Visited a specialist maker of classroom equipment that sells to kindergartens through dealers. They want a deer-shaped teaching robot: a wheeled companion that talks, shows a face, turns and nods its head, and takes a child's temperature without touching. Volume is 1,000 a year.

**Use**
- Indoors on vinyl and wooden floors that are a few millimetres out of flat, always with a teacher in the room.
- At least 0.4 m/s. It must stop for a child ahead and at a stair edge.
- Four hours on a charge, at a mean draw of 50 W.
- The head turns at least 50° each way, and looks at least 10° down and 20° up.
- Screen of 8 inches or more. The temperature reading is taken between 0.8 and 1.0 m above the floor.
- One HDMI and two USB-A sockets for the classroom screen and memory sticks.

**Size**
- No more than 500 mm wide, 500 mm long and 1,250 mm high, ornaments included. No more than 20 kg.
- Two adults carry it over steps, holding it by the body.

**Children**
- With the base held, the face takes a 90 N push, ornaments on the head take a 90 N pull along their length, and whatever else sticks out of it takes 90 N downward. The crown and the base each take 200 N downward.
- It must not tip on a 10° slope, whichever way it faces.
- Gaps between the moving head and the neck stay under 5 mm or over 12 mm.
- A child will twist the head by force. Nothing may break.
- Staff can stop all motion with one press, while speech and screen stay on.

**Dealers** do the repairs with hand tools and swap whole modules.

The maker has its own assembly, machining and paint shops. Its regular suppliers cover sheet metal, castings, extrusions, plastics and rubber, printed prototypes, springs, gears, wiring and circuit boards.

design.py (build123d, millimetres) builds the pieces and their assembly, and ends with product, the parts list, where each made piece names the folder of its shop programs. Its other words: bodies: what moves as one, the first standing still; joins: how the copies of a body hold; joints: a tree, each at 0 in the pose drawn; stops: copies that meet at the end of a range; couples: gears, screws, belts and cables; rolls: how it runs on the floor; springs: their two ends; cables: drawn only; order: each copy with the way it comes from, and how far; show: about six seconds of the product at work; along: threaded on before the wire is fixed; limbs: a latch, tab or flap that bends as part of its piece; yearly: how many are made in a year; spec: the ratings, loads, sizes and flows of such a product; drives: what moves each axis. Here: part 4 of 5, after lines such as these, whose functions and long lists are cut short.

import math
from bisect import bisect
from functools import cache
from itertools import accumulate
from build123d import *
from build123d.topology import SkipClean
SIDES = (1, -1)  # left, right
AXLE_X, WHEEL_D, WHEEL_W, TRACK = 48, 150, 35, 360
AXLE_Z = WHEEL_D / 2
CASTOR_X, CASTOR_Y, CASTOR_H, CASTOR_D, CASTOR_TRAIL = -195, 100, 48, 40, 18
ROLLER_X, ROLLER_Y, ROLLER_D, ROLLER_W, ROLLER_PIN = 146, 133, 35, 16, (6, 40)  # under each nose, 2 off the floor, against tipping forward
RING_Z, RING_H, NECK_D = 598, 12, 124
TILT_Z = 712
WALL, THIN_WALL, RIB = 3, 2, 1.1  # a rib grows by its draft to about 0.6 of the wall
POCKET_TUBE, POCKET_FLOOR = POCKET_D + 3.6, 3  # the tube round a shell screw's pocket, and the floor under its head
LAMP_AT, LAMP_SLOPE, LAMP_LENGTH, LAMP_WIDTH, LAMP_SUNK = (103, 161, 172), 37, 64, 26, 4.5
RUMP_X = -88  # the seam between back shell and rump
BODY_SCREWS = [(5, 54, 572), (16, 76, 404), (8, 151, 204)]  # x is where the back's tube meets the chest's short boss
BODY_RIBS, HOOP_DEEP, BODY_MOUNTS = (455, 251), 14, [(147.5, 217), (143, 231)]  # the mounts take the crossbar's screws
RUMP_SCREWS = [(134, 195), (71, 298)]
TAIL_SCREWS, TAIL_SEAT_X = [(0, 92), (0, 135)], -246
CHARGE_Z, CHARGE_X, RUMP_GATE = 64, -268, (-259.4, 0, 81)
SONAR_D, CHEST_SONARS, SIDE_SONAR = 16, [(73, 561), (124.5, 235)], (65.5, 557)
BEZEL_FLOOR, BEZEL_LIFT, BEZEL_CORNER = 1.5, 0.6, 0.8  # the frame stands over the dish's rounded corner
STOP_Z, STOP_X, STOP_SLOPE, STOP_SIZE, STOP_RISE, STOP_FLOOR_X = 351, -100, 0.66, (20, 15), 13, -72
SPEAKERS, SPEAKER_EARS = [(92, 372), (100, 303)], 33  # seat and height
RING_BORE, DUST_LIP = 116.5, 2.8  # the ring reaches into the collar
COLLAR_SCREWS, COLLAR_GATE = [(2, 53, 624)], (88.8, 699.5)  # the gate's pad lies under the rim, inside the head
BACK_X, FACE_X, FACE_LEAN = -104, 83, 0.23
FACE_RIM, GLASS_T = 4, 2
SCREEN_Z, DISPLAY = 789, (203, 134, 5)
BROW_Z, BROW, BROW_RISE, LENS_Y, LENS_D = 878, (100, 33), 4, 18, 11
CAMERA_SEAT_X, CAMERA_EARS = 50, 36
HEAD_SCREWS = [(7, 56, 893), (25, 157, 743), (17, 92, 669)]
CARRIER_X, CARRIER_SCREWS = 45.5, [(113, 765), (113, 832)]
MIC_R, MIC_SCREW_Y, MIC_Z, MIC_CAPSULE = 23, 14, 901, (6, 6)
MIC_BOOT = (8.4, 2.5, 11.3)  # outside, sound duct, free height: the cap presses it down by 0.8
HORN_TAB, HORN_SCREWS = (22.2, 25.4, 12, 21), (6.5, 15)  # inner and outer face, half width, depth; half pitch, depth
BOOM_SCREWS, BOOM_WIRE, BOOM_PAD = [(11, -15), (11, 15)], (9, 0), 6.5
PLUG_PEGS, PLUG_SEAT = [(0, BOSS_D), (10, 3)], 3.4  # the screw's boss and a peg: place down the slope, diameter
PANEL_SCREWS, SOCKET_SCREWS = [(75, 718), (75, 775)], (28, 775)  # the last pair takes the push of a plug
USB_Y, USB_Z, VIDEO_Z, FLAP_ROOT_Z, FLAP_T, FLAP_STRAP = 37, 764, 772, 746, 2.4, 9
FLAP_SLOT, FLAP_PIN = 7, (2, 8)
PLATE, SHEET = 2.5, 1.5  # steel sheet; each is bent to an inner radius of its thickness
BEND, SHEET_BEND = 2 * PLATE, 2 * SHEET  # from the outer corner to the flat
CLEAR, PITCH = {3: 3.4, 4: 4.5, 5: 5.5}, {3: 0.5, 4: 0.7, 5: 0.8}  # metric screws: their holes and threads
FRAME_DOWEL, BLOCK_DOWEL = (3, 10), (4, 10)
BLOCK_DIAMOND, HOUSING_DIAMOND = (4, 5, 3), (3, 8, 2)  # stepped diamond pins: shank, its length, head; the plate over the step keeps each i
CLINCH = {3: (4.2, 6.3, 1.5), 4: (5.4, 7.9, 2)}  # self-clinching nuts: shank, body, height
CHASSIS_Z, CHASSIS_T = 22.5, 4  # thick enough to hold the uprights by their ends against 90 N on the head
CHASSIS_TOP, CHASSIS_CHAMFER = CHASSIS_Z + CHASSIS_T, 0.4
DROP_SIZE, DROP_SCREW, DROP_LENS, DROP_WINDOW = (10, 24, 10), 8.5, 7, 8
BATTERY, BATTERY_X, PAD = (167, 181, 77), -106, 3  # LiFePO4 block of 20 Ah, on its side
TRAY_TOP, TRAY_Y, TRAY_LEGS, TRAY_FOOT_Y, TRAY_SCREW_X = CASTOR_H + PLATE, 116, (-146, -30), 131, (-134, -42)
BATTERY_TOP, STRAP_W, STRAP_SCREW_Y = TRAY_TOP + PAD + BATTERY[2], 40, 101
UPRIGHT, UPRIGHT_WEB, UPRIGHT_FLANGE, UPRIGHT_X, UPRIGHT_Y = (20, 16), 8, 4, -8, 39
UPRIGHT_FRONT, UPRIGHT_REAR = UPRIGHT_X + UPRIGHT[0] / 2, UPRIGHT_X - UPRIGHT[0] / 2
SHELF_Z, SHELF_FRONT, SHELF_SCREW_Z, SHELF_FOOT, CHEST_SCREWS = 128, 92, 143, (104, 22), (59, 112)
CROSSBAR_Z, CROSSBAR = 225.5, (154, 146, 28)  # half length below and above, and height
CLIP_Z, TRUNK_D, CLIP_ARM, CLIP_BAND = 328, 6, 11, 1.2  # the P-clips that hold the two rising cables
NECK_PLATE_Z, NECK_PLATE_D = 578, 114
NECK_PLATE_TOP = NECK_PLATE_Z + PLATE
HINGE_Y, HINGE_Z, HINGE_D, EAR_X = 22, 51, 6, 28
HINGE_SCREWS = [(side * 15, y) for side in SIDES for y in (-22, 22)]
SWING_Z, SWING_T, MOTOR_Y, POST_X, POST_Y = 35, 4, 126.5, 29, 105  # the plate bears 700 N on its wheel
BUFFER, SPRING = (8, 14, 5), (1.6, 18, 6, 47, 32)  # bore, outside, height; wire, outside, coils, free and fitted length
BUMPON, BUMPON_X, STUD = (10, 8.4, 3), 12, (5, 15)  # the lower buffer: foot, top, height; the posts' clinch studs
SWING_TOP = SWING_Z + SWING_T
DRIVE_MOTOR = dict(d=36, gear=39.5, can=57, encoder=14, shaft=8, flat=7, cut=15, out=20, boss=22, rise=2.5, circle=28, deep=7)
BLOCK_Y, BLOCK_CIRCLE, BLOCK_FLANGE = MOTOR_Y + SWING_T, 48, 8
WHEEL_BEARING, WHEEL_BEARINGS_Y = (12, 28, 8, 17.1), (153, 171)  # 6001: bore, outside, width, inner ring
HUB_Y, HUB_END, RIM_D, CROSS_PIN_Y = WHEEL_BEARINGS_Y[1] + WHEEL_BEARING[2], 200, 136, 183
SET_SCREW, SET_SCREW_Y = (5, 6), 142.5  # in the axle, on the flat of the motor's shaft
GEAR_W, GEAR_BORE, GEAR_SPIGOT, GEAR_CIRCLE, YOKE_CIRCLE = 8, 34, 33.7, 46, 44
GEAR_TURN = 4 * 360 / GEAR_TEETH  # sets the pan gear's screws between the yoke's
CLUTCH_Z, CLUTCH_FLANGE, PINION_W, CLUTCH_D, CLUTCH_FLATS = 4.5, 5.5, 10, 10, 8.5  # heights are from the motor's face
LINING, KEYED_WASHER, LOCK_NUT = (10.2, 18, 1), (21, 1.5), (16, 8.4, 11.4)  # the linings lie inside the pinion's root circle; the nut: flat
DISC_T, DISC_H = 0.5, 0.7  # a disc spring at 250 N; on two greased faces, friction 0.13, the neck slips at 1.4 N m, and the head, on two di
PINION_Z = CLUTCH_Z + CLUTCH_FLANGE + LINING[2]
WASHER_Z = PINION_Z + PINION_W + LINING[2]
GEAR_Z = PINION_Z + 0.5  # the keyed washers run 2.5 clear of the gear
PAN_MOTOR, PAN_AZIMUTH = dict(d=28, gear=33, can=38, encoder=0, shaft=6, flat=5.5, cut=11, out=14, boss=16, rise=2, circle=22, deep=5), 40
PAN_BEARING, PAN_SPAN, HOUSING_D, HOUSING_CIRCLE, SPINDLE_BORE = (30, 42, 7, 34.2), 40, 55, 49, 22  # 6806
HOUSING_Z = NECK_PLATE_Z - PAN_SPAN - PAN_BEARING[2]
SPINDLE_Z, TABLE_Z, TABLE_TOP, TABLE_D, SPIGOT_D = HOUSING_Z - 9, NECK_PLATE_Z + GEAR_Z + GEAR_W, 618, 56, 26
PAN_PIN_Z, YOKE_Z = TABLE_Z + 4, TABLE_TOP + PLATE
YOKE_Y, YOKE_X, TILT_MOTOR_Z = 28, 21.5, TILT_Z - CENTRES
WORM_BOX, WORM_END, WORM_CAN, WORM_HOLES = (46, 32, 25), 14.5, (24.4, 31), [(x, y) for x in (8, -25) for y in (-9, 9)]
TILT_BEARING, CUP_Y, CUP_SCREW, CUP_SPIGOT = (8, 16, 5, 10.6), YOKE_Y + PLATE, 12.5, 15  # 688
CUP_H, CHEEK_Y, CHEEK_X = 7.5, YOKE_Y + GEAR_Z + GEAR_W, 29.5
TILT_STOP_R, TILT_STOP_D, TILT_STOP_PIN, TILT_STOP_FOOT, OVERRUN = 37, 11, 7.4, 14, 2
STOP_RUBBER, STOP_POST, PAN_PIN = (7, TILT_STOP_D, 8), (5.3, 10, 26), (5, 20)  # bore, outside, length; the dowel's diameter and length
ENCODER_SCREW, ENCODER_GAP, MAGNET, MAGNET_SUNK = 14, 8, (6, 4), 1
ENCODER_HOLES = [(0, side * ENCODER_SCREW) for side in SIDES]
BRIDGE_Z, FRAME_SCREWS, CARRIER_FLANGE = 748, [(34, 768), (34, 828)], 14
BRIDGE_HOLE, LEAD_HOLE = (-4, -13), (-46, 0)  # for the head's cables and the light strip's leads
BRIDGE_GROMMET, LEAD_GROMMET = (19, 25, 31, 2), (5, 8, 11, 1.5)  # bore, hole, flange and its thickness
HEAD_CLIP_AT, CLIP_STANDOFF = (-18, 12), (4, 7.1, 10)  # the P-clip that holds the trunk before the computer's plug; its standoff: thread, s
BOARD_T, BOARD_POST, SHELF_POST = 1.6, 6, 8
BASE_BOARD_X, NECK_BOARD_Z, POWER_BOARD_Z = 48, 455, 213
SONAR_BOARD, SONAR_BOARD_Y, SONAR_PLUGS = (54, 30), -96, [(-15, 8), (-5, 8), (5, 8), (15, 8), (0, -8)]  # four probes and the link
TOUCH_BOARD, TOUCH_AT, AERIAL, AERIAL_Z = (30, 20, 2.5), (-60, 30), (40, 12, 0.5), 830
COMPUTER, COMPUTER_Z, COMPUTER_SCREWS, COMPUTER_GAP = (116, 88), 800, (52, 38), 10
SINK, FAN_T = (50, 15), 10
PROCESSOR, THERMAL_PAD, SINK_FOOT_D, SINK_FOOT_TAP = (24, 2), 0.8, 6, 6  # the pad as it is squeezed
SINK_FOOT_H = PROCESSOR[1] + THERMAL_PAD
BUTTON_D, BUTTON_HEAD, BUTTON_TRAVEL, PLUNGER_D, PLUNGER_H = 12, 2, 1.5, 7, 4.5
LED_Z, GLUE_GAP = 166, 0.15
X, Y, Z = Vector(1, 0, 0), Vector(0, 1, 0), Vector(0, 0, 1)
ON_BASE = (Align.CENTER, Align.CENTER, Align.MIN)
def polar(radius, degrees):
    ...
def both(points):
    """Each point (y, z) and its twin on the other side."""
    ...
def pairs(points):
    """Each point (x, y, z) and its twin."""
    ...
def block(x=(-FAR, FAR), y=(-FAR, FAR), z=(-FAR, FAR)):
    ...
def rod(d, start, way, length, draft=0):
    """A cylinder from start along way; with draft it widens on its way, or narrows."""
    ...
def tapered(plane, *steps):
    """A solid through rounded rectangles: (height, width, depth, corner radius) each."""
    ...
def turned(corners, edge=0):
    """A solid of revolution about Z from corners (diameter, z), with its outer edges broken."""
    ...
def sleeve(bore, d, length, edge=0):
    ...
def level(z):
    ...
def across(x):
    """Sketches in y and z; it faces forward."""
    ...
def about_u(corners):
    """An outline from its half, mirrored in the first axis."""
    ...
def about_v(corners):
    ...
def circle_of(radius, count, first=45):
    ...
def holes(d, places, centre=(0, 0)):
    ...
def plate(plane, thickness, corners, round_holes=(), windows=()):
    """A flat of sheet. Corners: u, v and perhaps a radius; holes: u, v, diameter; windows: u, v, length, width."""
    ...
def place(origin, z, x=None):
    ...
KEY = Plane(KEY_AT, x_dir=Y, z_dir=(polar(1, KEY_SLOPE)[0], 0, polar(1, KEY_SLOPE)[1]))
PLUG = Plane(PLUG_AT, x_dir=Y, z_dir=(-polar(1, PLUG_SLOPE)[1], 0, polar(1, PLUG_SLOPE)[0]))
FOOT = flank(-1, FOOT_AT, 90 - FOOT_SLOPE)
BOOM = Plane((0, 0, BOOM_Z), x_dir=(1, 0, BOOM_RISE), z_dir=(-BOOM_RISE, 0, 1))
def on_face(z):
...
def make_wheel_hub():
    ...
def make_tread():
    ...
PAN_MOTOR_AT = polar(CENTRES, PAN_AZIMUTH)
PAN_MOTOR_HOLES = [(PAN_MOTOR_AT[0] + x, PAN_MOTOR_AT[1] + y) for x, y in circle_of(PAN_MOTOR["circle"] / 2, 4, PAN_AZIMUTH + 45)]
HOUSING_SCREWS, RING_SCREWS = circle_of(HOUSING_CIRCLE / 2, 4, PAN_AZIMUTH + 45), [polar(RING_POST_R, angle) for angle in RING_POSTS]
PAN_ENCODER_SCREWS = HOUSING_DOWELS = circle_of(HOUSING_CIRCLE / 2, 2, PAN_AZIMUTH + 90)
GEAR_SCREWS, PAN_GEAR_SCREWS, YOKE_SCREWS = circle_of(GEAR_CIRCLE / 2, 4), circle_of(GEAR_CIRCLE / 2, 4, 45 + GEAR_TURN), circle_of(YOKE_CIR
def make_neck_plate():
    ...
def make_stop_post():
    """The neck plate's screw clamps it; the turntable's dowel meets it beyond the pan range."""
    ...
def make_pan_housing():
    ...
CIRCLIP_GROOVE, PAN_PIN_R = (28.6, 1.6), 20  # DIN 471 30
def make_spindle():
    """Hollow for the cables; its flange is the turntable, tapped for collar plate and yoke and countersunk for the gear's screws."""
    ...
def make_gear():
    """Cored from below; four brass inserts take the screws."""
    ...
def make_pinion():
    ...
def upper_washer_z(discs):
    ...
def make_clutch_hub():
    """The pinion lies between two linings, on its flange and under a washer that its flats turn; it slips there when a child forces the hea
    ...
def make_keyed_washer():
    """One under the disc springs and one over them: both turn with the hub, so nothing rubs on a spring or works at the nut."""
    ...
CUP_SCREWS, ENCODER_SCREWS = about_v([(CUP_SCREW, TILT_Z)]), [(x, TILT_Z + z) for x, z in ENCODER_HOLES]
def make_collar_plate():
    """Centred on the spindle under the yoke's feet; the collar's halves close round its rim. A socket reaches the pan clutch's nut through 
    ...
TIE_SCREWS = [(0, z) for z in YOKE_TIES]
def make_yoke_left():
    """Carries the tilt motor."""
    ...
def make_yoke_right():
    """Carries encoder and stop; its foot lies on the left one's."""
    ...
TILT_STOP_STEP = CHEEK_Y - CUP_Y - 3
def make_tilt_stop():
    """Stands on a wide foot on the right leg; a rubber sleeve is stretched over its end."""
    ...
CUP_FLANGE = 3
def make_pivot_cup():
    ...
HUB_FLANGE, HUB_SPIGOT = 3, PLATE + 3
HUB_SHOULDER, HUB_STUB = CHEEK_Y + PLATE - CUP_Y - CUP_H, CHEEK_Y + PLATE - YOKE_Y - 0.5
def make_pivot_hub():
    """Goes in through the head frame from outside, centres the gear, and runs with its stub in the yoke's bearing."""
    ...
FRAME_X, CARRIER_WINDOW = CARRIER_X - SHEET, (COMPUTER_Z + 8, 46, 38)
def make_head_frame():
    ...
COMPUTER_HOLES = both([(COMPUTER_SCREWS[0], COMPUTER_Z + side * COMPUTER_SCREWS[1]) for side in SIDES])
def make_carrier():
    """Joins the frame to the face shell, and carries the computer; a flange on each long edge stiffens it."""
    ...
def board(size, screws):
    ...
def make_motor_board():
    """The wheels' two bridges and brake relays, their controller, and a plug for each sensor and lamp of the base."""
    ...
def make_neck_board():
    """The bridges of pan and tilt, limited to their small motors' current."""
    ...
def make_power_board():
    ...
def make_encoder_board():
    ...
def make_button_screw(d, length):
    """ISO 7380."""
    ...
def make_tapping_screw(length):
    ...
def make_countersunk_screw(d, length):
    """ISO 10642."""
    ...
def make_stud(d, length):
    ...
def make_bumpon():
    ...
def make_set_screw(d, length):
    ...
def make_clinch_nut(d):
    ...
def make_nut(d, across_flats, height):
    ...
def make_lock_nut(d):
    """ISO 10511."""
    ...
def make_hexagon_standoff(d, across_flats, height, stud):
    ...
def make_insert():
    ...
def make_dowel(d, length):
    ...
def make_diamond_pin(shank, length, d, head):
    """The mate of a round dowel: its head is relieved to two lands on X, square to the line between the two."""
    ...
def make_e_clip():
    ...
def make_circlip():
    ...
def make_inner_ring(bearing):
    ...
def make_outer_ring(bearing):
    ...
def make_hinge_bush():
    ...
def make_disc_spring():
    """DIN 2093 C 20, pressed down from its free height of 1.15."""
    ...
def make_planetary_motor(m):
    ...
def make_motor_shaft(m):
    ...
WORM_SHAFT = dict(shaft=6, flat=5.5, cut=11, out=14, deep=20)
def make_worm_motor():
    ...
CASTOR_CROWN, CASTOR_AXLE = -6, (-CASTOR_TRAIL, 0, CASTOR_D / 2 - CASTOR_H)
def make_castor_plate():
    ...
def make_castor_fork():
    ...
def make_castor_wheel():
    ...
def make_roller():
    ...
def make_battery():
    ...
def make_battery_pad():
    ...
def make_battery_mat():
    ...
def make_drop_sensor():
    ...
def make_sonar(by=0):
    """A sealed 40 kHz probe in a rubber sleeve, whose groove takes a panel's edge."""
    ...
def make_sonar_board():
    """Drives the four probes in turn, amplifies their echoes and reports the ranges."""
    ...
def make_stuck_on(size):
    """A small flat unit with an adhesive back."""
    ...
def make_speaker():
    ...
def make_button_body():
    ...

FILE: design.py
def make_button_plunger():
    return turned([(0, -2), (9, -2), (9, -1), (PLUNGER_D, -1), (PLUNGER_D, BUTTON_HEAD + PLUNGER_H, 0.4), (0, BUTTON_HEAD + PLUNGER_H)])

def make_charge_socket():
    return turned([(0, -18), (9, -18), (9, -14), (12, -14), (12, 0), (13.8, 0), (13.8, 2), (6.3, 2), (6.3, -8), (2.45, -8), (2.45, 0), (0, 0)])


def make_led():
    with BuildPart() as led:
        add(turned([(0, 0), (5.8, 0), (5.8, 1), (5, 1), (5, 6.1), (4.2, 7.5), (2.4, 8.3), (0, 8.6)]))
        add([block((x - 0.25, x + 0.25), (-0.25, 0.25), (-4, 0)) for x in (-1.25, 1.25)])
    return led.part


def make_grommet(bore, hole, flange, lip):
    """As it sits in the plate."""
    return turned([(bore, -lip), (flange, -lip), (flange, 0), (hole, 0), (hole, PLATE), (flange, PLATE), (flange, PLATE + lip), (bore, PLATE + lip)])


def make_cable_clip():
    """A P-clip, closed; its screw lies on the origin."""
    middle = TRUNK_D / 2 + CLIP_BAND
    with BuildPart() as clip:
        add(plate(Plane.XY, 2 * CLIP_BAND, about_u([(5, 5, 4), (-CLIP_ARM, 5)]), [(0, 0, 4.4)]))
        add(rod(2 * middle, (-CLIP_ARM, -5, middle), Y, 10))
        add(rod(TRUNK_D, (-CLIP_ARM, -5, middle), Y, 10), mode=Mode.SUBTRACT)
    return clip.part


def make_buffer():
    """Stretched over its post."""
    return sleeve(BUFFER[0] - 0.3, *BUFFER[1:])


def make_light_strip():
    return sleeve(RING_BORE - 3.3, RING_BORE - 0.1, 8)


def make_pan_encoder():
    """The reading board, on two posts under the pan housing."""
    with BuildPart() as encoder:
        add(sleeve(SPINDLE_BORE + 6, HOUSING_D, BOARD_T).moved(Pos(0, 0, -12)))
        for x, y in PAN_ENCODER_SCREWS:
            add(rod(5, (x, y, -11), Z, 11))
            add(rod(3.2, (x, y, -12), Z, 12), mode=Mode.SUBTRACT)
    return encoder.part


FAN_HOLES = circle_of(20 * math.sqrt(2), 4)  # the sink's feet stand on the same square


def make_computer():
    with BuildPart() as computer:
        add(board(COMPUTER, [*[(y, z - COMPUTER_Z) for y, z in COMPUTER_HOLES], *FAN_HOLES]))
        with Locations((0, 0, BOARD_T)):
            Box(PROCESSOR[0], *PROCESSOR, align=ON_BASE)
        add([block((x - 4, x + 4), (-28, 28), (BOARD_T, BOARD_T + 7)) for x in (-52, 52)] + [block((-40, 40), (y - 3, y + 3), (BOARD_T, BOARD_T + 7))
                for y in (-40, 40)])  # sockets
    return computer.part


def make_heat_sink():
    """Screwed to the board from behind; its feet set how far the pad is squeezed on the processor."""
    half, high = SINK[0] / 2, SINK[1]
    with BuildPart() as sink:
        Box(SINK[0], SINK[0], high, align=ON_BASE)
        add([block((x - 1.2, x + 1.2), (-half, half), (3, high)) for x in range(-14, 15, 4)], mode=Mode.SUBTRACT)
        add([rod(3, (x, y, high), -Z, 8) for x, y in FAN_HOLES], mode=Mode.SUBTRACT)
        add([rod(SINK_FOOT_D, (x, y, 0), -Z, SINK_FOOT_H) for x, y in FAN_HOLES])
        add([rod(3, (x, y, -SINK_FOOT_H), Z, SINK_FOOT_TAP) for x, y in FAN_HOLES], mode=Mode.SUBTRACT)
        with Locations((0, 0, -THERMAL_PAD)):
            Box(PROCESSOR[0], PROCESSOR[0], THERMAL_PAD, align=ON_BASE)
    return sink.part


def make_fan():
    with BuildPart() as fan:
        add(plate(Plane.XY, FAN_T, about_u(about_v([(SINK[0] / 2, SINK[0] / 2, 3)])), [(0, 0, 47), *holes(3.6, FAN_HOLES)]))
        Cylinder(12.5, FAN_T - 1, align=ON_BASE)
        with Locations((0, 0, FAN_T / 2)), PolarLocations(17.8, 7):
            Box(12.5, 1, 7, rotation=(35, 0, 0))  # blades
    return fan.part


def make_display():
    return block((-DISPLAY[0] / 2, DISPLAY[0] / 2), (-DISPLAY[1] / 2, DISPLAY[1] / 2), (-DISPLAY[2], 0))


def make_camera():
    with BuildPart() as camera:
        add(plate(level(-BOARD_T), BOARD_T, about_v([(CAMERA_EARS + 5, -9, 2), (CAMERA_EARS + 5, 3.6, 2)]), holes(3.1, about_v([(CAMERA_EARS, 0)]))))
        for side in SIDES:
            add(turned([(0, 0), (7, 0), (7, 2), (LENS_D, 2), (LENS_D, 13), (7, 13), (6, 12), (0, 12.6)]).moved(Pos(side * LENS_Y, 0, 0)))
    return camera.part


MICS = circle_of(MIC_R, 4)


def make_microphones():
    with BuildPart() as array:
        Cylinder(MIC_R + 5, BOARD_T, align=(Align.CENTER, Align.CENTER, Align.MAX))
        add([rod(MIC_CAPSULE[0], (x, y, 0), Z, MIC_CAPSULE[1]) for x, y in MICS])
        add([rod(3.1, (0, side * MIC_SCREW_Y, 0), -Z, BOARD_T) for side in SIDES], mode=Mode.SUBTRACT)
    return array.part


def make_microphone_boot():
    """Stretched over a capsule and pressed on the crown cap round its port, so that each microphone hears the room alone."""
    (d, duct, high), (capsule, deep) = MIC_BOOT, MIC_CAPSULE
    return turned([(capsule - 0.2, 0), (d, 0), (d, high), (duct, high), (duct, deep), (capsule - 0.2, deep)])


def make_thermometer():
    return turned([(0, -11), (12, -11), (12, -5), (9.1, -5), (9.1, -2), (5, -2), (5, -2.4), (0, -2.4)])


def make_socket_board():
    """HDMI type A and two USB type A sockets."""
    y, z = PANEL_SCREWS[1]
    with BuildPart() as sockets:
        add(plate(across(SOCKET_X), BOARD_T, about_v([(y + 5, USB_Z - 7, 2), (y + 5, z + 6, 2)]), holes(3.1, both([(y, z), SOCKET_SCREWS]))))
        for y, z, width, height, front in ((0, VIDEO_Z, 15.2, 6, 2.7), *((y, z, 14.5, 7, 1) for y, z in both([(USB_Y, USB_Z)]))):
            add(block((BACK_X + front, SOCKET_X), (y - width / 2, y + width / 2), (z - height / 2, z + height / 2)))
            add(block((BACK_X, SOCKET_X - 2), (y - width / 2 + 0.6, y + width / 2 - 0.6), (z - height / 2 + 0.7, z + height / 2 - 0.7)), mode=Mode.SUBTRACT)
    return sockets.part


VIDEO_LEAD = Plane((0, -6, 10), x_dir=X, z_dir=(0, -0.8, 0.6))  # the angled plug's outlet


def make_video_plug():
    with BuildPart() as plug:
        add(block((-7, 7), (-2.3, 2.3), (-7, 0)))
        add(tapered(Plane.XY, (0, 21, 12, 3), (6, 23, 20, 6), (15, 21, 18, 6)))
        add(VIDEO_LEAD * turned([(0, -2), (10, -2), (7, 20), (0, 20)]))
    return plug.part


# ======== Places

ROOM = Rot(0, 0, 90)
MODULES = [Pos(AXLE_X, 0, 0) * Rot(0, 0, turn) for turn in (0, 180)]  # left, right
CASTORS = [Pos(CASTOR_X, side * CASTOR_Y, CASTOR_H) for side in SIDES]
PAN_DRIVE = place((*PAN_MOTOR_AT, NECK_PLATE_Z), Z, polar(1, PAN_AZIMUTH))
TILT_DRIVE = place((0, YOKE_Y, TILT_MOTOR_Z), Y, -Z)
GEARS = [Pos(0, 0, NECK_PLATE_Z + GEAR_Z) * Rot(0, 0, GEAR_TURN), place((0, YOKE_Y + GEAR_Z, TILT_Z), Y, -Z)]
BASE_BOARD = place((BASE_BOARD_X, 0, SHELF_Z + SHELF_POST), Z, Y)
HIGH_BOARD = place((UPRIGHT_FRONT + BOARD_POST, 0, NECK_BOARD_Z), X, Y)
SUPPLY_BOARD = place((UPRIGHT_REAR - BOARD_POST, 0, POWER_BOARD_Z), -X, -Y)
RANGE_BOARD = place((UPRIGHT_FRONT + PLATE - SHELF_POST, SONAR_BOARD_Y, CROSSBAR_Z), -X, -Y)
TOUCH = on_face(SCREEN_Z).location * place((*TOUCH_AT, -GLASS_T - DISPLAY[2]), -Z, X)
ROLLERS = [place((ROLLER_X, side * ROLLER_Y, ROLLER_Z), Y, Z) for side in SIDES]
TILT_BOARD = place((0, ENCODER_GAP + BOARD_T - CUP_Y, TILT_Z), -Y, X)
BRAIN = place((CARRIER_X - COMPUTER_GAP, 0, COMPUTER_Z), -X, -Y)
COOLER = BRAIN * Pos(0, 0, BOARD_T + SINK_FOOT_H)
KEY_SWITCH, STOP_SWITCH = KEY.offset(BEZEL_FLOOR).location, place((STOP_FLOOR_X, 0, STOP_Z), -X)
CHARGER, VIDEO = place((CHARGE_X, 0, CHARGE_Z), -X), place((BACK_X + 2.5, 0, VIDEO_Z), -X, -Y)
CLIPS = [place((UPRIGHT_REAR, side * UPRIGHT_Y, CLIP_Z), -X, side * Y) for side in SIDES] + [place((*HEAD_CLIP_AT, BRIDGE_Z + CLIP_STANDOFF[2]), Z, -X)]
TILT_STOP = place((0, -CUP_Y, TILT_Z - TILT_STOP_R), -Y)
DISCS = [drive * Pos(0, 0, WASHER_Z + KEYED_WASHER[1] + k * DISC_T) for drive, k in ((PAN_DRIVE, 0), (TILT_DRIVE, 0), (TILT_DRIVE, 1))]
UPPER_WASHERS = [drive * Pos(0, 0, upper_washer_z(discs)) for drive, discs in ((PAN_DRIVE, 1), (TILT_DRIVE, 2))]
LAMPS = [Pos(LAMP_AT[0], side * LAMP_AT[1], LED_Z - 1) for side in SIDES]


def on_axle(y):
    return [module * place((0, y, AXLE_Z), Y, Z) for module in MODULES]


def on_pivot(y):
    return [place((0, side * y, TILT_Z), side * Y, X) for side in SIDES]


def on_clutch(z):
    return [drive * Pos(0, 0, z) for drive in (PAN_DRIVE, TILT_DRIVE)]


def pattern(places, points, z=0, way=Z):
    """Fasteners at points of a face; way is the side that their heads stand on."""
    return [at * place((u, v, z), way) for at in places for u, v in points]


def upright_on(z, points, way=Z):
    return pattern([Location()], points, z, way)


def facing(x, points, way):
    return [place((x, y, z), way * X) for y, z in points]


def in_pockets(joints):
    return [place(joint - X * POCKET_FLOOR, -X) for joint in pairs(joints)]


def on_yoke(x, way):
    """On its front and rear flanges; the heads stand outward (way 1) or inward."""
    return [at for side in SIDES for at in facing(side * x, TIE_SCREWS, side * way)]


if __name__ == "__main__":
    screw, tapper, nut3, nut4 = make_button_screw, make_tapping_screw, make_clinch_nut(3), make_clinch_nut(4)
    swing_plate, hinge_pin, spring_post, block_, axle = make_swing_plate(), make_hinge_pin(), make_spring_post(), make_bearing_block(), make_axle()
    drive_motor, upright, clutch_hub, pinion, cup, pivot_hub = make_planetary_motor(DRIVE_MOTOR), make_upright(), make_clutch_hub(), make_pinion(), make_pivot_cup(), make_pivot_hub()
    castor_plate, castor_fork, roller_pin, speaker, drop_sensor = make_castor_plate(), make_castor_fork(), make_roller_pin(), make_speaker(), make_drop_sensor()
    board_posts = pattern([HIGH_BOARD], NECK_HOLES, -BOARD_POST) + pattern([SUPPLY_BOARD], POWER_HOLES, -BOARD_POST)
    board_screws = [screw_at for at, points in ((BASE_BOARD, MOTOR_HOLES), (HIGH_BOARD, NECK_HOLES), (SUPPLY_BOARD, POWER_HOLES), (RANGE_BOARD, SONAR_HOLES))
                    for screw_at in pattern([at], points, BOARD_T)]
    frame_dowels = upright_on(CHASSIS_Z, UPRIGHT_DOWELS) + upright_on(NECK_PLATE_TOP, UPRIGHT_DOWELS + HOUSING_DOWELS[:1], -Z)
    assembly = Compound(children=[
        ROOM * make_chassis(),  # Chassis-1
        *[ROOM * at * drop_sensor for at in DROP_PLACES],  # Drop sensor
        *[ROOM * at * screw(3, 10) for at in upright_on(CHASSIS_Z, DROP_SCREWS, -Z)],  # Drop sensor screw
        *[ROOM * at * roller_pin for at in ROLLERS],  # Roller pin
        *[ROOM * at * make_roller() for at in ROLLERS],  # Nose roller
        *[ROOM * at * screw(3, 10) for at in upright_on(CHASSIS_TOP, ROLLER_SCREWS)],  # Roller screw
        ROOM * MODULES[0] * make_hinge_bracket(),  # Hinge bracket-1
        *[ROOM * at * nut4 for at in pattern(MODULES[:1], HINGE_SCREWS, CHASSIS_TOP + PLATE)],  # Bracket nut
        *[ROOM * at * screw(4, 10) for at in pattern(MODULES[:1], HINGE_SCREWS, CHASSIS_Z, -Z)],  # Bracket screw
        *[ROOM * at * swing_plate for at in MODULES],  # Swing plate
        *[ROOM * at * place((side * EAR_X, HINGE_Y, HINGE_Z), side * X) * make_hinge_bush() for at in MODULES for side in SIDES],  # Hinge bush
        *[ROOM * at * place((0, HINGE_Y, HINGE_Z), X) * hinge_pin for at in MODULES],  # Hinge pin
        *[ROOM * place((AXLE_X + side * CLIP_X, y * HINGE_Y, HINGE_Z), side * X, -Z) * make_e_clip() for y in SIDES for side in SIDES],  # Hinge clip
        *[ROOM * at * spring_post for at in upright_on(CHASSIS_TOP, POSTS)],  # Spring post
        *[ROOM * at * make_stud(*STUD) for at in upright_on(CHASSIS_Z, POSTS)],  # Post stud
        *[ROOM * at * make_bumpon() for at in pattern(MODULES, about_v([(BUMPON_X, POST_Y)]), CHASSIS_TOP, -Z)],  # Lower buffer
        *[ROOM * at * make_buffer() for at in upright_on(SWING_TOP, POSTS)],  # Upper buffer
        *[ROOM * at * make_wheel_spring() for at in upright_on(SWING_TOP, POSTS)],  # Wheel spring
        *[ROOM * at * drive_motor for at in on_axle(MOTOR_Y)],  # Drive motor
        *[ROOM * at * make_motor_shaft(DRIVE_MOTOR) for at in on_axle(MOTOR_Y)],  # Drive shaft
        *[ROOM * at * screw(3, 10) for at in pattern(on_axle(BLOCK_Y), circle_of(DRIVE_MOTOR["circle"] / 2, 4))],  # Drive motor screw
        *[ROOM * at * block_ for at in on_axle(BLOCK_Y)],  # Bearing block
        *[ROOM * at * make_dowel(*BLOCK_DOWEL) for at in pattern(on_axle(MOTOR_Y), BLOCK_PINS[:1])],  # Block dowel
        *[ROOM * at * make_diamond_pin(*BLOCK_DIAMOND, SWING_T) for at in pattern(on_axle(MOTOR_Y), BLOCK_PINS[1:])],  # Block diamond pin
        *[ROOM * at * screw(4, 12) for at in pattern(on_axle(MOTOR_Y), circle_of(BLOCK_CIRCLE / 2, 4), 0, -Z)],  # Block screw
        *[ROOM * at * make_outer_ring(WHEEL_BEARING) for at in on_axle(WHEEL_BEARINGS_Y[0]) + on_axle(WHEEL_BEARINGS_Y[1])],  # Wheel bearing outer
        *[ROOM * at * make_inner_ring(WHEEL_BEARING) for at in on_axle(WHEEL_BEARINGS_Y[0]) + on_axle(WHEEL_BEARINGS_Y[1])],  # Wheel bearing inner
        *[ROOM * at * sleeve(12.2, 16, WHEEL_BEARINGS_Y[1] - WHEEL_BEARINGS_Y[0] - WHEEL_BEARING[2]) for at in on_axle(WHEEL_BEARINGS_Y[0] + WHEEL_BEARING[2])],  # Bearing spacer
        *[ROOM * at * axle for at in on_axle(AXLE_Y)],  # Axle
        *[ROOM * at * place((DRIVE_MOTOR["flat"] - DRIVE_MOTOR["shaft"] / 2 + SET_SCREW[1], 0, 0), X) * make_set_screw(*SET_SCREW) for at in on_axle(SET_SCREW_Y)],  # Axle set screw
        *[ROOM * at * place((0, -10, 0), Y) * make_dowel(4, 20) for at in on_axle(CROSS_PIN_Y)],  # Cross pin
        *[ROOM * at * make_wheel_hub() for at in on_axle(TRACK / 2)],  # Wheel hub
        *[ROOM * at * make_tread() for at in on_axle(TRACK / 2)],  # Tread
        *[ROOM * at * sleeve(5.3, 15, 1) for at in on_axle(HUB_END)],  # Wheel washer
        *[ROOM * at * screw(5, 10) for at in on_axle(HUB_END + 1)],  # Wheel screw
        ROOM * make_battery_tray(),  # Battery tray-1
        *[ROOM * at * nut4 for at in upright_on(CHASSIS_TOP + PLATE, TRAY_SCREWS) + upright_on(TRAY_TOP, CASTOR_SCREWS)],  # Tray nut
        *[ROOM * at * screw(4, 10) for at in upright_on(CHASSIS_Z, TRAY_SCREWS, -Z)],  # Tray screw
        *[ROOM * at * castor_plate for at in CASTORS],  # Castor plate
        *[ROOM * at * castor_fork for at in CASTORS],  # Castor fork
        *[ROOM * at * place(CASTOR_AXLE, Y) * make_castor_wheel() for at in CASTORS],  # Castor wheel
        *[ROOM * at * screw(4, 6) for at in upright_on(CASTOR_H - 1.5, CASTOR_SCREWS, -Z)],  # Castor screw
        ROOM * Pos(BATTERY_X, 0, TRAY_TOP) * make_battery_mat(),  # Battery mat-1
        ROOM * Pos(BATTERY_X, 0, TRAY_TOP + PAD) * make_battery(),  # Battery-1
        ROOM * Pos(BATTERY_X, 0, BATTERY_TOP) * make_battery_pad(),  # Battery pad-1
        ROOM * make_battery_strap(),  # Battery strap-1
        *[ROOM * at * nut4 for at in upright_on(CASTOR_H, STRAP_SCREWS, -Z)],  # Strap nut
        *[ROOM * at * screw(4, 8) for at in upright_on(TRAY_TOP + SHEET, STRAP_SCREWS)],  # Strap screw
        *[ROOM * Pos(x, y, 0) * upright for x, y in UPRIGHTS],  # Upright
        *[ROOM * at * screw(5, 16) for at in upright_on(CHASSIS_Z, UPRIGHTS, -Z)],  # Upright screw
        *[ROOM * at * make_dowel(*FRAME_DOWEL) for at in frame_dowels],  # Frame dowel
        ROOM * make_crossbar(),  # Crossbar-1
        *[ROOM * at * screw(4, 12) for at in facing(UPRIGHT_FRONT + PLATE, both([(UPRIGHT_Y, CROSSBAR_Z)]), 1)],  # Crossbar screw
        *[ROOM * at * sleeve(3, CLINCH[3][0], SHELF_POST) for at in facing(UPRIGHT_FRONT + PLATE, SONAR_POSTS, -1)],  # Crossbar standoff
        ROOM * RANGE_BOARD * make_sonar_board(),  # Sonar board-1
        ROOM * make_shelf(),  # Shelf-1
        *[ROOM * at * nut4 for at in upright_on(CHASSIS_TOP + SHEET, SHELF_FEET)],  # Shelf nut
        *[ROOM * at * screw(4, 8) for at in upright_on(CHASSIS_Z, SHELF_FEET, -Z)],  # Shelf foot screw
        *[ROOM * at * screw(4, 12) for at in facing(UPRIGHT_FRONT + SHEET, both([(UPRIGHT_Y, SHELF_SCREW_Z)]), 1)],  # Shelf screw
        *[ROOM * at * sleeve(3, CLINCH[3][0], SHELF_POST) for at in upright_on(SHELF_Z, BASE_BOARD_HOLES)],  # Shelf standoff
        *[ROOM * at * make_hexagon_standoff(3, 5.5, BOARD_POST, 6) for at in board_posts],  # Board post
        ROOM * BASE_BOARD * make_motor_board(),  # Motor board-1
        ROOM * HIGH_BOARD * make_neck_board(),  # Neck board-1
        ROOM * SUPPLY_BOARD * make_power_board(),  # Power board-1
        *[ROOM * at * screw(3, 6) for at in board_screws],  # Board screw
        *[ROOM * at * make_cable_clip() for at in CLIPS],  # Cable clip
        *[ROOM * at * Pos(0, 0, 2 * CLIP_BAND) * screw(4, 10) for at in CLIPS],  # Clip screw

        ROOM * make_neck_plate(),  # Neck plate-1
        ROOM * Pos(*LEAD_HOLE, NECK_PLATE_Z) * make_grommet(*LEAD_GROMMET),  # Grommet-1
        *[ROOM * at * make_stop_post() for at in upright_on(NECK_PLATE_TOP, UPRIGHTS)],  # Stop post
        *[ROOM * at * screw(5, 40) for at in upright_on(NECK_PLATE_TOP + STOP_POST[2], UPRIGHTS)],  # Neck screw
        ROOM * Pos(0, 0, HOUSING_Z) * make_pan_housing(),  # Pan housing-1
        ROOM * place((*HOUSING_DOWELS[1], NECK_PLATE_TOP), -Z, polar(1, PAN_AZIMUTH)) * make_diamond_pin(*HOUSING_DIAMOND, PLATE),  # Housing diamond pin-1
        *[ROOM * at * screw(3, 10) for at in upright_on(NECK_PLATE_TOP, HOUSING_SCREWS)],  # Housing screw
        *[ROOM * Pos(0, 0, HOUSING_Z + z) * make_outer_ring(PAN_BEARING) for z in (0, PAN_SPAN)],  # Pan bearing outer
        *[ROOM * Pos(0, 0, HOUSING_Z + z) * make_inner_ring(PAN_BEARING) for z in (0, PAN_SPAN)],  # Pan bearing inner
        ROOM * Pos(0, 0, SPINDLE_Z) * make_spindle(),  # Spindle-1
        ROOM * Pos(0, 0, HOUSING_Z - 1.5) * make_circlip(),  # Circlip-1
        ROOM * place((-PAN_PIN_R, 0, PAN_PIN_Z), -X) * make_dowel(*PAN_PIN),  # Pan pin-1
        ROOM * Pos(0, 0, SPINDLE_Z + 0.5) * sleeve(PAN_BEARING[0] + 0.05, 38, 4),  # Pan magnet-1
        ROOM * Pos(0, 0, HOUSING_Z) * make_pan_encoder(),  # Pan encoder-1
        *[ROOM * at * screw(3, 20) for at in upright_on(HOUSING_Z - 12, PAN_ENCODER_SCREWS, -Z)],  # Pan encoder screw
        ROOM * PAN_DRIVE * make_planetary_motor(PAN_MOTOR),  # Pan motor-1
        ROOM * PAN_DRIVE * make_motor_shaft(PAN_MOTOR),  # Pan shaft-1
        *[ROOM * at * screw(3, 6) for at in upright_on(NECK_PLATE_TOP, PAN_MOTOR_HOLES)],  # Pan motor screw
        *[ROOM * at * clutch_hub for at in on_clutch(CLUTCH_Z)],  # Clutch hub
        *[ROOM * at * place((8.5, 0, 0), X) * make_set_screw(3, 6) for at in on_clutch(CLUTCH_Z + CLUTCH_FLANGE / 2)],  # Clutch set screw
        *[ROOM * at * pinion for at in on_clutch(PINION_Z)],  # Pinion
        *[ROOM * at * sleeve(*LINING) for at in on_clutch(PINION_Z - LINING[2]) + on_clutch(PINION_Z + PINION_W)],  # Clutch lining
        *[ROOM * at * make_keyed_washer() for at in on_clutch(WASHER_Z) + UPPER_WASHERS],  # Keyed washer
        *[ROOM * at * make_disc_spring() for at in DISCS],  # Disc spring
        *[ROOM * at * Pos(0, 0, KEYED_WASHER[1]) * make_lock_nut(CLUTCH_D) for at in UPPER_WASHERS],  # Clutch nut
        *[ROOM * at * make_gear() for at in GEARS],  # Gear
        *[ROOM * at * make_insert() for at in pattern(GEARS, GEAR_SCREWS, GEAR_W)],  # Gear insert
        *[ROOM * at * make_countersunk_screw(3, 25) for at in upright_on(TABLE_TOP, PAN_GEAR_SCREWS)],  # Gear screw
        ROOM * make_collar_plate(),  # Collar plate-1
        ROOM * make_yoke_left(),  # Yoke left-1
        ROOM * make_yoke_right(),  # Yoke right-1
        *[ROOM * at * screw(4, 16) for at in upright_on(YOKE_Z + 2 * PLATE, YOKE_SCREWS)],  # Yoke screw
        *[ROOM * at * nut4 for at in on_yoke(YOKE_X + PLATE, -1)],  # Yoke nut
        *[ROOM * at * screw(4, 8) for at in on_yoke(YOKE_X + PLATE + BEND, 1)],  # Yoke tie screw
        ROOM * TILT_DRIVE * make_worm_motor(),  # Tilt motor-1
        ROOM * TILT_DRIVE * make_motor_shaft(WORM_SHAFT),  # Tilt shaft-1
        *[ROOM * at * screw(3, 6) for at in pattern([TILT_DRIVE], WORM_HOLES, PLATE)],  # Tilt motor screw
        *[ROOM * at * cup for at in on_pivot(CUP_Y)],  # Pivot cup
        *[ROOM * at * nut3 for at in pattern(on_pivot(YOKE_Y), about_v([(CUP_SCREW, 0)]), 0, -Z)],  # Cup nut
        *[ROOM * at * screw(3, 8) for at in pattern(on_pivot(CUP_Y + CUP_FLANGE), about_v([(CUP_SCREW, 0)]))],  # Cup screw
        *[ROOM * at * make_outer_ring(TILT_BEARING) for at in on_pivot(CUP_Y + CUP_H - TILT_BEARING[2])],  # Tilt bearing outer
        *[ROOM * at * make_inner_ring(TILT_BEARING) for at in on_pivot(CUP_Y + CUP_H - TILT_BEARING[2])],  # Tilt bearing inner

        *[ROOM * place((x, -CUP_Y, z), Y) * sleeve(3, CLINCH[3][0], ENCODER_GAP) for x, z in ENCODER_SCREWS],  # Encoder standoff
        ROOM * TILT_BOARD * make_encoder_board(),  # Encoder board-1
        *[ROOM * at * screw(3, 6) for at in pattern([TILT_BOARD], ENCODER_HOLES, 0, -Z)],  # Encoder screw
        ROOM * TILT_STOP * make_tilt_stop(),  # Tilt stop-1
        ROOM * TILT_STOP * place((0, 0, -PLATE), -Z) * screw(5, 10),  # Tilt stop screw-1
        ROOM * TILT_STOP * Pos(0, 0, TILT_STOP_STEP) * sleeve(*STOP_RUBBER),  # Stop rubber-1
        ROOM * make_head_frame(),  # Head frame-1
        ROOM * Pos(*BRIDGE_HOLE, BRIDGE_Z) * make_grommet(*BRIDGE_GROMMET),  # Head grommet-1
        ROOM * Pos(*HEAD_CLIP_AT, BRIDGE_Z) * sleeve(*CLIP_STANDOFF),  # Clip standoff-1
        *[ROOM * at * nut3 for at in pattern(on_pivot(CHEEK_Y)[1:], GEAR_SCREWS, 0, -Z)],  # Cheek nut
        *[ROOM * at * pivot_hub for at in on_pivot(CHEEK_Y + PLATE)],  # Pivot hub
        ROOM * place((0, HUB_STUB - MAGNET_SUNK - CHEEK_Y - PLATE, TILT_Z), Y) * make_dowel(*MAGNET),  # Tilt magnet-1
        *[ROOM * at * screw(3, 10) for at in pattern(on_pivot(CHEEK_Y + PLATE + HUB_FLANGE), GEAR_SCREWS)],  # Pivot screw
        ROOM * make_carrier(),  # Carrier-1
        *[ROOM * at * nut4 for at in facing(CARRIER_X, both(FRAME_SCREWS), 1)],  # Carrier nut
        *[ROOM * at * screw(4, 8) for at in facing(FRAME_X - PLATE, both(FRAME_SCREWS), -1)],  # Frame screw
        *[ROOM * at * sleeve(3, CLINCH[3][0], COMPUTER_GAP) for at in facing(CARRIER_X, COMPUTER_HOLES, -1)],  # Computer standoff
        ROOM * BRAIN * make_computer(),  # Computer-1
        *[ROOM * at * screw(3, 6) for at in facing(CARRIER_X - COMPUTER_GAP - BOARD_T, COMPUTER_HOLES, -1)],  # Computer screw
        ROOM * COOLER * make_heat_sink(),  # Heat sink-1
        *[ROOM * at * screw(3, 6) for at in pattern([BRAIN], FAN_HOLES, 0, -Z)],  # Sink screw
        ROOM * COOLER * Pos(0, 0, SINK[1]) * make_fan(),  # Fan-1
        *[ROOM * at * screw(3, 16) for at in pattern([COOLER], FAN_HOLES, SINK[1] + FAN_T)],  # Fan screw

        ROOM * make_base_cover_left(),  # Base cover left-1
        ROOM * make_base_cover_right(),  # Base cover right-1
        *[ROOM * at * tapper(13) for at in upright_on(CHASSIS_Z, COVER_SCREWS, -Z)],  # Cover screw
        *[ROOM * at * make_led() for at in LAMPS],  # Fender lamp
        ROOM * make_lamp_lens_left(),  # Lamp lens left-1
        ROOM * make_lamp_lens_right(),  # Lamp lens right-1
        ROOM * make_chest_shell(),  # Chest shell-1
        *[ROOM * at * tapper(13) for at in facing(SHELF_FRONT - SHEET, both([CHEST_SCREWS]), -1) + facing(UPRIGHT_FRONT, both(BODY_MOUNTS), -1)],  # Chest screw
        *[ROOM * at * make_sonar() for at in [*(place((x, 0, z), X) for x, z in CHEST_SONARS), *(side_sonar_place(side).location for side in SIDES)]],  # Sonar
        *[ROOM * place((x, 0, z), X, Y) * speaker for x, z in SPEAKERS],  # Speaker
        *[ROOM * at * tapper(9.5) for x, z in SPEAKERS for at in facing(x - 2, both([(SPEAKER_EARS, z)]), -1)],  # Speaker screw
        ROOM * KEY.location * make_key_bezel(),  # Key bezel-1
        ROOM * KEY_SWITCH * make_button_body(),  # Key switch-1
        ROOM * KEY_SWITCH * make_button_plunger(),  # Key plunger-1
        ROOM * KEY.offset(-WALL - 3).location * make_nut(BUTTON_D, 14, 3),  # Key nut-1
        ROOM * KEY_SWITCH * Pos(0, 0, BUTTON_HEAD + BUTTON_TRAVEL) * make_power_key(),  # Power key-1
        *[ROOM * flipper_place(side).location * make_flipper() for side in SIDES],  # Flipper
        ROOM * make_back_shell(),  # Back shell-1
        *[ROOM * at * tapper(13) for at in in_pockets(BODY_SCREWS)],  # Body screw
        ROOM * STOP_SWITCH * make_button_body(),  # Stop switch-1
        ROOM * STOP_SWITCH * make_button_plunger(),  # Stop plunger-1
        ROOM * STOP_SWITCH * Pos(0, 0, -WALL - 3) * make_nut(BUTTON_D, 14, 3),  # Stop nut-1
        ROOM * make_stop_cap(),  # Stop cap-1
        ROOM * make_rump(),  # Rump-1
        *[ROOM * at * tapper(9.5) for at in facing(RUMP_X + WALL, both(RUMP_SCREWS), 1)],  # Rump screw
        ROOM * make_tail_cover(),  # Tail cover-1
        *[ROOM * at * tapper(13) for at in facing(TAIL_SEAT_X + WALL, TAIL_SCREWS, 1)],  # Tail screw
        ROOM * CHARGER * make_charge_socket(),  # Charge socket-1
        ROOM * CHARGER * Pos(0, 0, -THIN_WALL - 3) * make_nut(12, 14, 3),  # Charge nut-1
        ROOM * make_light_ring(),  # Light ring-1
        *[ROOM * at * tapper(13) for at in upright_on(NECK_PLATE_Z, RING_SCREWS, -Z)],  # Ring screw
        ROOM * Pos(0, 0, RING_Z + THIN_WALL) * make_light_strip(),  # Light strip-1
        ROOM * make_collar_front(),  # Collar front-1
        ROOM * make_collar_rear(),  # Collar rear-1
        *[ROOM * at * tapper(13) for at in in_pockets(COLLAR_SCREWS)],  # Collar screw

        ROOM * make_face_shell(),  # Face shell-1
        *[ROOM * at * tapper(13) for at in facing(FRAME_X, both(CARRIER_SCREWS), -1)],  # Face screw
        ROOM * make_face_glass(),  # Face glass-1
        ROOM * on_face(SCREEN_Z).offset(-GLASS_T).location * make_display(),  # Display-1
        ROOM * TOUCH * make_stuck_on(TOUCH_BOARD),  # Touch board-1
        ROOM * place((CAMERA_SEAT_X, 0, BROW_Z), X, Y) * make_camera(),  # Camera-1
        *[ROOM * at * tapper(9.5) for at in facing(CAMERA_SEAT_X - BOARD_T, both([(CAMERA_EARS, BROW_Z)]), -1)],  # Camera screw
        ROOM * Pos(BROW_RISE, 0, 0) * on_face(BROW_Z).offset(-GLASS_T).location * make_camera_window(),  # Camera window-1
        ROOM * make_boom_foot(),  # Boom foot-1
        *[ROOM * at * tapper(13) for at in pattern([FOOT.location], BOOM_SCREWS, -BOOM_PAD, -Z)],  # Boom screw
        ROOM * BOOM.location * make_boom_bottom(),  # Boom bottom-1
        ROOM * BOOM.location * make_boom_top(),  # Boom top-1
        ROOM * BOOM.location * THERMOMETER.offset(1).location * make_thermometer_ring(),  # Thermometer ring-1
        ROOM * BOOM.location * THERMOMETER.offset(1).location * make_thermometer(),  # Thermometer-1
        ROOM * make_crown_cap(),  # Crown cap-1
        ROOM * Pos(0, 0, MIC_Z) * make_microphones(),  # Microphones-1
        *[ROOM * at * make_microphone_boot() for at in upright_on(MIC_Z, MICS)],  # Microphone boot
        *[ROOM * at * tapper(9.5) for at in upright_on(MIC_Z - BOARD_T, about_u([(0, MIC_SCREW_Y)]), -Z)],  # Microphone screw
        ROOM * make_horn_left(),  # Horn left-1
        ROOM * make_horn_right(),  # Horn right-1
        *[ROOM * place(at, -X) * tapper(9.5) for side in SIDES for at in horn_screws(side, HORN_TAB[0] - 0.05)],  # Horn screw
        ROOM * make_rear_shell(),  # Rear shell-1
        *[ROOM * at * tapper(13) for at in in_pockets(HEAD_SCREWS)],  # Head screw
        ROOM * place((BACK_X + WALL, 0, AERIAL_Z), X, Y) * make_stuck_on(AERIAL),  # Aerial-1
        ROOM * make_socket_panel(),  # Socket panel-1
        ROOM * make_socket_board(),  # Socket board-1
        *[ROOM * at * tapper(9.5) for at in facing(SOCKET_X, both(PANEL_SCREWS[:1]), 1) + facing(SOCKET_X + BOARD_T, both([PANEL_SCREWS[1], SOCKET_SCREWS]), 1)],  # Panel screw
        ROOM * make_socket_flap(),  # Socket flap-1
        ROOM * Pos(FLAP_PIN_X, 0, FLAP_ROOT_Z - FLAP_PIN[1] / 2) * make_dowel(*FLAP_PIN),  # Flap pin-1
        ROOM * make_crown_plug(),  # Crown plug-1
        ROOM * PLUG.offset(-PLUG_SEAT - 0.8).location * sleeve(3.2, 9, 0.8),  # Plug washer-1
        ROOM * place(PLUG.offset(-PLUG_SEAT - 0.8).origin, -PLUG.z_dir) * tapper(6.5),  # Plug screw-1
        ROOM * VIDEO * make_video_plug(),  # Video plug-1
    ])


# ======== The product

SILVER, BLACK, STEEL, ALUMINIUM = "silver paint", "black plastic", "zinc steel", "aluminium"
MADE = {
    ("structural steel S355", STEEL): ["Chassis", "Hinge bracket", "Swing plate", "Battery tray", "Battery strap", "Shelf", "Neck plate", "Yoke left",
                                       "Yoke right", "Head frame", "Carrier", "Crossbar", "Collar plate", "Keyed washer"],
    ("aluminium 6063-T6", ALUMINIUM): ["Upright"],
    ("aluminium 6061-T6", ALUMINIUM): ["Bearing block", "Pan housing", "Spindle", "Pivot cup", "Pivot hub"],
    ("free-cutting steel 11SMnPb30", "blackened steel"): ["Hinge pin", "Axle", "Clutch hub", "Roller pin"],
    ("free-cutting steel 11SMnPb30", STEEL): ["Spring post", "Stop post", "Tilt stop"],
    ("spring steel", "steel"): ["Wheel spring"],
    ("brass C360", "brass"): ["Pinion"],
    ("acetal (POM)", "white plastic"): ["Gear"],
    ("PA6", BLACK): ["Wheel hub"],
    ("FR4", "green plastic"): ["Motor board", "Neck board", "Power board", "Encoder board"],
    ("ABS", SILVER): ["Chest shell", "Back shell", "Rump", "Stop cap", "Power key", "Collar front", "Collar rear", "Face shell", "Rear shell", "Crown cap",
                      "Socket panel"],
    ("ABS", BLACK): ["Flipper", "Tail cover", "Boom foot", "Boom top", "Boom bottom"],
    ("ABS", "orange plastic"): ["Thermometer ring", "Crown plug"],
    ("PC-ABS", BLACK): ["Base cover left", "Base cover right"],
    ("PC", "#1c48c8 plastic"): ["Light ring", "Key bezel"],
    ("PC", "#ff7a1a plastic"): ["Lamp lens left", "Lamp lens right"],
    ("acrylic", BLACK): ["Camera window"],
    ("TPU", "black rubber"): ["Tread", "Horn left", "Horn right"],
    ("TPU", "#f2601a plastic"): ["Socket flap"],
}
STANDARD = {  # machine and set screws are bought with a locking patch on the thread
    "ISO7380 M3x6": ["Board screw", "Pan motor screw", "Tilt motor screw", "Encoder screw", "Computer screw", "Sink screw"],
    "ISO7380 M3x8": ["Cup screw"],
    "ISO7380 M3x10": ["Drop sensor screw", "Roller screw", "Drive motor screw", "Housing screw", "Pivot screw"],
    "ISO7380 M3x16": ["Fan screw"],
    "ISO7380 M3x20": ["Pan encoder screw"],
    "ISO7380 M4x6": ["Castor screw"],
    "ISO7380 M4x8": ["Strap screw", "Shelf foot screw", "Frame screw", "Yoke tie screw"],
    "ISO7380 M4x10": ["Bracket screw", "Tray screw", "Clip screw"],
    "ISO7380 M4x12": ["Shelf screw", "Crossbar screw", "Block screw"],
    "ISO7380 M4x16": ["Yoke screw"],
    "ISO7380 M5x10": ["Wheel screw", "Tilt stop screw"],
    "ISO7380 M5x16": ["Upright screw"],
    "ISO7380 M5x40": ["Neck screw"],
    "ISO10642 M3x25": ["Gear screw"],
    "TAPPING 2.9x6.5": ["Plug screw"],
    "TAPPING 2.9x9.5": ["Speaker screw", "Rump screw", "Camera screw", "Horn screw", "Microphone screw", "Panel screw"],
    "TAPPING 2.9x13": ["Cover screw", "Chest screw", "Body screw", "Tail screw", "Ring screw", "Collar screw", "Face screw", "Head screw", "Boom screw"],
    "ISO4026 M3x6": ["Clutch set screw"], "ISO4026 M5x6": ["Axle set screw"], "ISO10511 M10x1": ["Clutch nut"],
    "ISO2338 4x20": ["Cross pin"], "ISO2338 4x10": ["Block dowel"], "ISO2338 3x10": ["Frame dowel"], "ISO2338 2x8": ["Flap pin"], "DIN6799 5": ["Hinge clip"],
    "CLINCH M3": ["Cup nut", "Cheek nut"], "CLINCH M4": ["Bracket nut", "Tray nut", "Strap nut", "Shelf nut", "Carrier nut", "Yoke nut"],
    "STANDOFF M3x8": ["Shelf standoff", "Crossbar standoff", "Encoder standoff"], "STANDOFF M3x10": ["Computer standoff"], "STANDOFF M4x10": ["Clip standoff"],
    "STUD M5x15": ["Post stud"], "INSERT M3x4": ["Gear insert"], "FOOT 10x3": ["Lower buffer"],
    "BEARING 6001": ["Wheel bearing outer", "Wheel bearing inner"], "BEARING 688": ["Tilt bearing outer", "Tilt bearing inner"],
}


def thread(male, d, pitch, start, end, at=(0, 0)):
    return {"male": male, "d": d, "pitch": pitch, "from": [*at, start], "to": [*at, end]}


def tapped_m3(points, start, end):
    return [thread(False, 3, PITCH[3], start, end, at) for at in points]


def unit(bought, material, finish, grams, *threads, **words):
    return {"bought": bought, "material": material, "finish": finish, "grams": grams, **({"threads": [*threads]} if threads else {}), **words}


WHEEL_GEARMOTOR = "planetary gear motor 36 mm, 12 V, 60 rpm, 3 N m, 2 A, Hall encoder"
PAN_GEARMOTOR = "planetary gear motor 28 mm, 12 V, 60 rpm, 0.6 N m, 0.7 A, plug lead"
TILT_GEARMOTOR = "self-locking worm gear motor JGY-370, 12 V 0.3 A, 30 rpm, 0.5 N m, plug lead"
CASTOR = "low swivel castor, top plate 38 x 38, 40 x 16 polyurethane, 25 kg"  # a low fork to order, on a stock plate and wheel
THIN_BEARING = "thin section bearing 6806-2RS, 30 x 42 x 7, radial, 2.9 kN"
BUTTON = "panel push button 12 mm, momentary, high button, changeover, 2 A, plug lead"  # the key uses its make contact, the stop its break contact
JACK, RING_ENCODER = "charging jack 5.5 x 2.5 for a panel, M12, 5 A, plug lead", "absolute magnetic ring encoder, bore 30, 3.3 V"
UNITS = {
    "Drive motor": unit(WHEEL_GEARMOTOR, "steel and zinc", "steel", 409, *tapped_m3(circle_of(DRIVE_MOTOR["circle"] / 2, 4), 0, -DRIVE_MOTOR["deep"])),
    "Drive shaft": unit(WHEEL_GEARMOTOR, "steel C45", "steel", 11),
    "Pan motor": unit(PAN_GEARMOTOR, "steel and zinc", "steel", 171, *tapped_m3(circle_of(PAN_MOTOR["circle"] / 2, 4), 0, -PAN_MOTOR["deep"])),
    "Pan shaft": unit(PAN_GEARMOTOR, "steel C45", "steel", 5),
    "Tilt motor": unit(TILT_GEARMOTOR, "zinc alloy", "zinc alloy", 147, *tapped_m3(WORM_HOLES, 0, -5)),
    "Tilt shaft": unit(TILT_GEARMOTOR, "steel", "steel", 8),
    "Castor plate": unit(CASTOR, "zinc steel", STEEL, 26), "Castor fork": unit(CASTOR, "zinc steel", STEEL, 24),
    "Castor wheel": unit(CASTOR, "polyurethane on nylon", "dark grey plastic", 22),
    "Pan bearing outer": unit(THIN_BEARING, "bearing steel", "ground steel", 15), "Pan bearing inner": unit(THIN_BEARING, "bearing steel", "ground steel", 10),
    "Hinge bush": unit("polymer collar bush 6 x 8 x 5, collar 12 x 1", "filled pa6 with solid lubricant", "dark grey plastic", 0.2),
    "Nose roller": unit("polyurethane roller 35 x 14 on a nylon core, plain bore 6, 30 kg", "polyurethane on nylon", "dark grey plastic", 15),
    "Upper buffer": unit("rubber buffer ring 7.7 x 14 x 5", "rubber NBR", "black rubber", 0.7),
    "Stop rubber": unit("buffer sleeve 7 x 11 x 8, 90 Shore A", "polyurethane rubber", "black rubber", 0.6),
    "Grommet": unit("open rubber grommet, hole 8, bore 5, panel 2.5", "rubber EPDM", "black rubber", 0.4),
    "Head grommet": unit("open rubber grommet, hole 25, bore 19, panel 2.5", "rubber EPDM", "black rubber", 2.8),
    "Cable clip": unit("nylon P-clip 6 mm, 10 wide, M4, black", "pa6", BLACK, 0.65, flexible=True),
    "Pan pin": unit("hardened dowel pin 5 m6 x 20, steel, ISO 8734", "hardened steel, 60 HRC", "ground steel", 3.1),
    "Block diamond pin": unit("diamond locating pin, shank 4 m6 x 5, head 2.97 x 4", "hardened steel, 60 HRC", "ground steel", 0.63),
    "Housing diamond pin": unit("diamond locating pin, shank 3 m6 x 8, head 1.97 x 2.5", "hardened steel, 60 HRC", "ground steel", 0.48),
    "Tilt magnet": unit("disc magnet 6 x 4, magnetised across its diameter", "neodymium", "nickel", 0.85),
    "Bearing spacer": unit("spacer sleeve 12.2 x 16 x 10", "steel", STEEL, 7), "Wheel washer": unit("large washer ISO7093 M5, 15 x 1", "zinc steel", STEEL, 1.2),
    "Plug washer": unit("large washer ISO7093 M3, 9 x 0.8", "zinc steel", STEEL, 0.35),
    "Circlip": unit("shaft circlip DIN 471 30 x 1.5, groove 28.6 x 1.6", "spring steel", "blackened spring steel", 3.2, flexible=True),
    "Disc spring": unit("disc spring DIN 2093 C, 20 x 10.2 x 0.5, 254 N", "spring steel 51CrV4", "blackened spring steel", 0.9, flexible=True),
    "Clutch lining": unit("friction washer 10.2 x 18 x 1, cotton phenolic laminate, greased", "phenolic laminate", "brown plastic", 0.23),
    "Board post": unit("male-female hexagon standoff M3 x 6 + 6, 5.5 across flats", "brass", "brass", 1.3, thread(True, 3, 0.5, 0, -6),
                       thread(False, 3, 0.5, BOARD_POST, 1)),
    "Battery": unit("LiFePO4 battery 12.8 V 20 Ah with protection board and thermistor inside, 181 x 77 x 167", "cells in an ABS case", "dark grey plastic", 2600),
    "Battery mat": unit("self-adhesive foam pad 132 x 152 x 4", "foam", "black rubber", 9),
    "Battery pad": unit("self-adhesive foam tape 40 x 4", "foam", "black rubber", 3),
    "Drop sensor": unit("infrared drop sensor 3.3 V, plug lead", "ABS", BLACK, 3, *tapped_m3(about_u([(0, DROP_SCREW)]), 0, 7)),
    "Sonar": unit("sealed ultrasonic probe 40 kHz, 16 mm, in a rubber sleeve, screened plug lead", "rubber", "black rubber", 5),
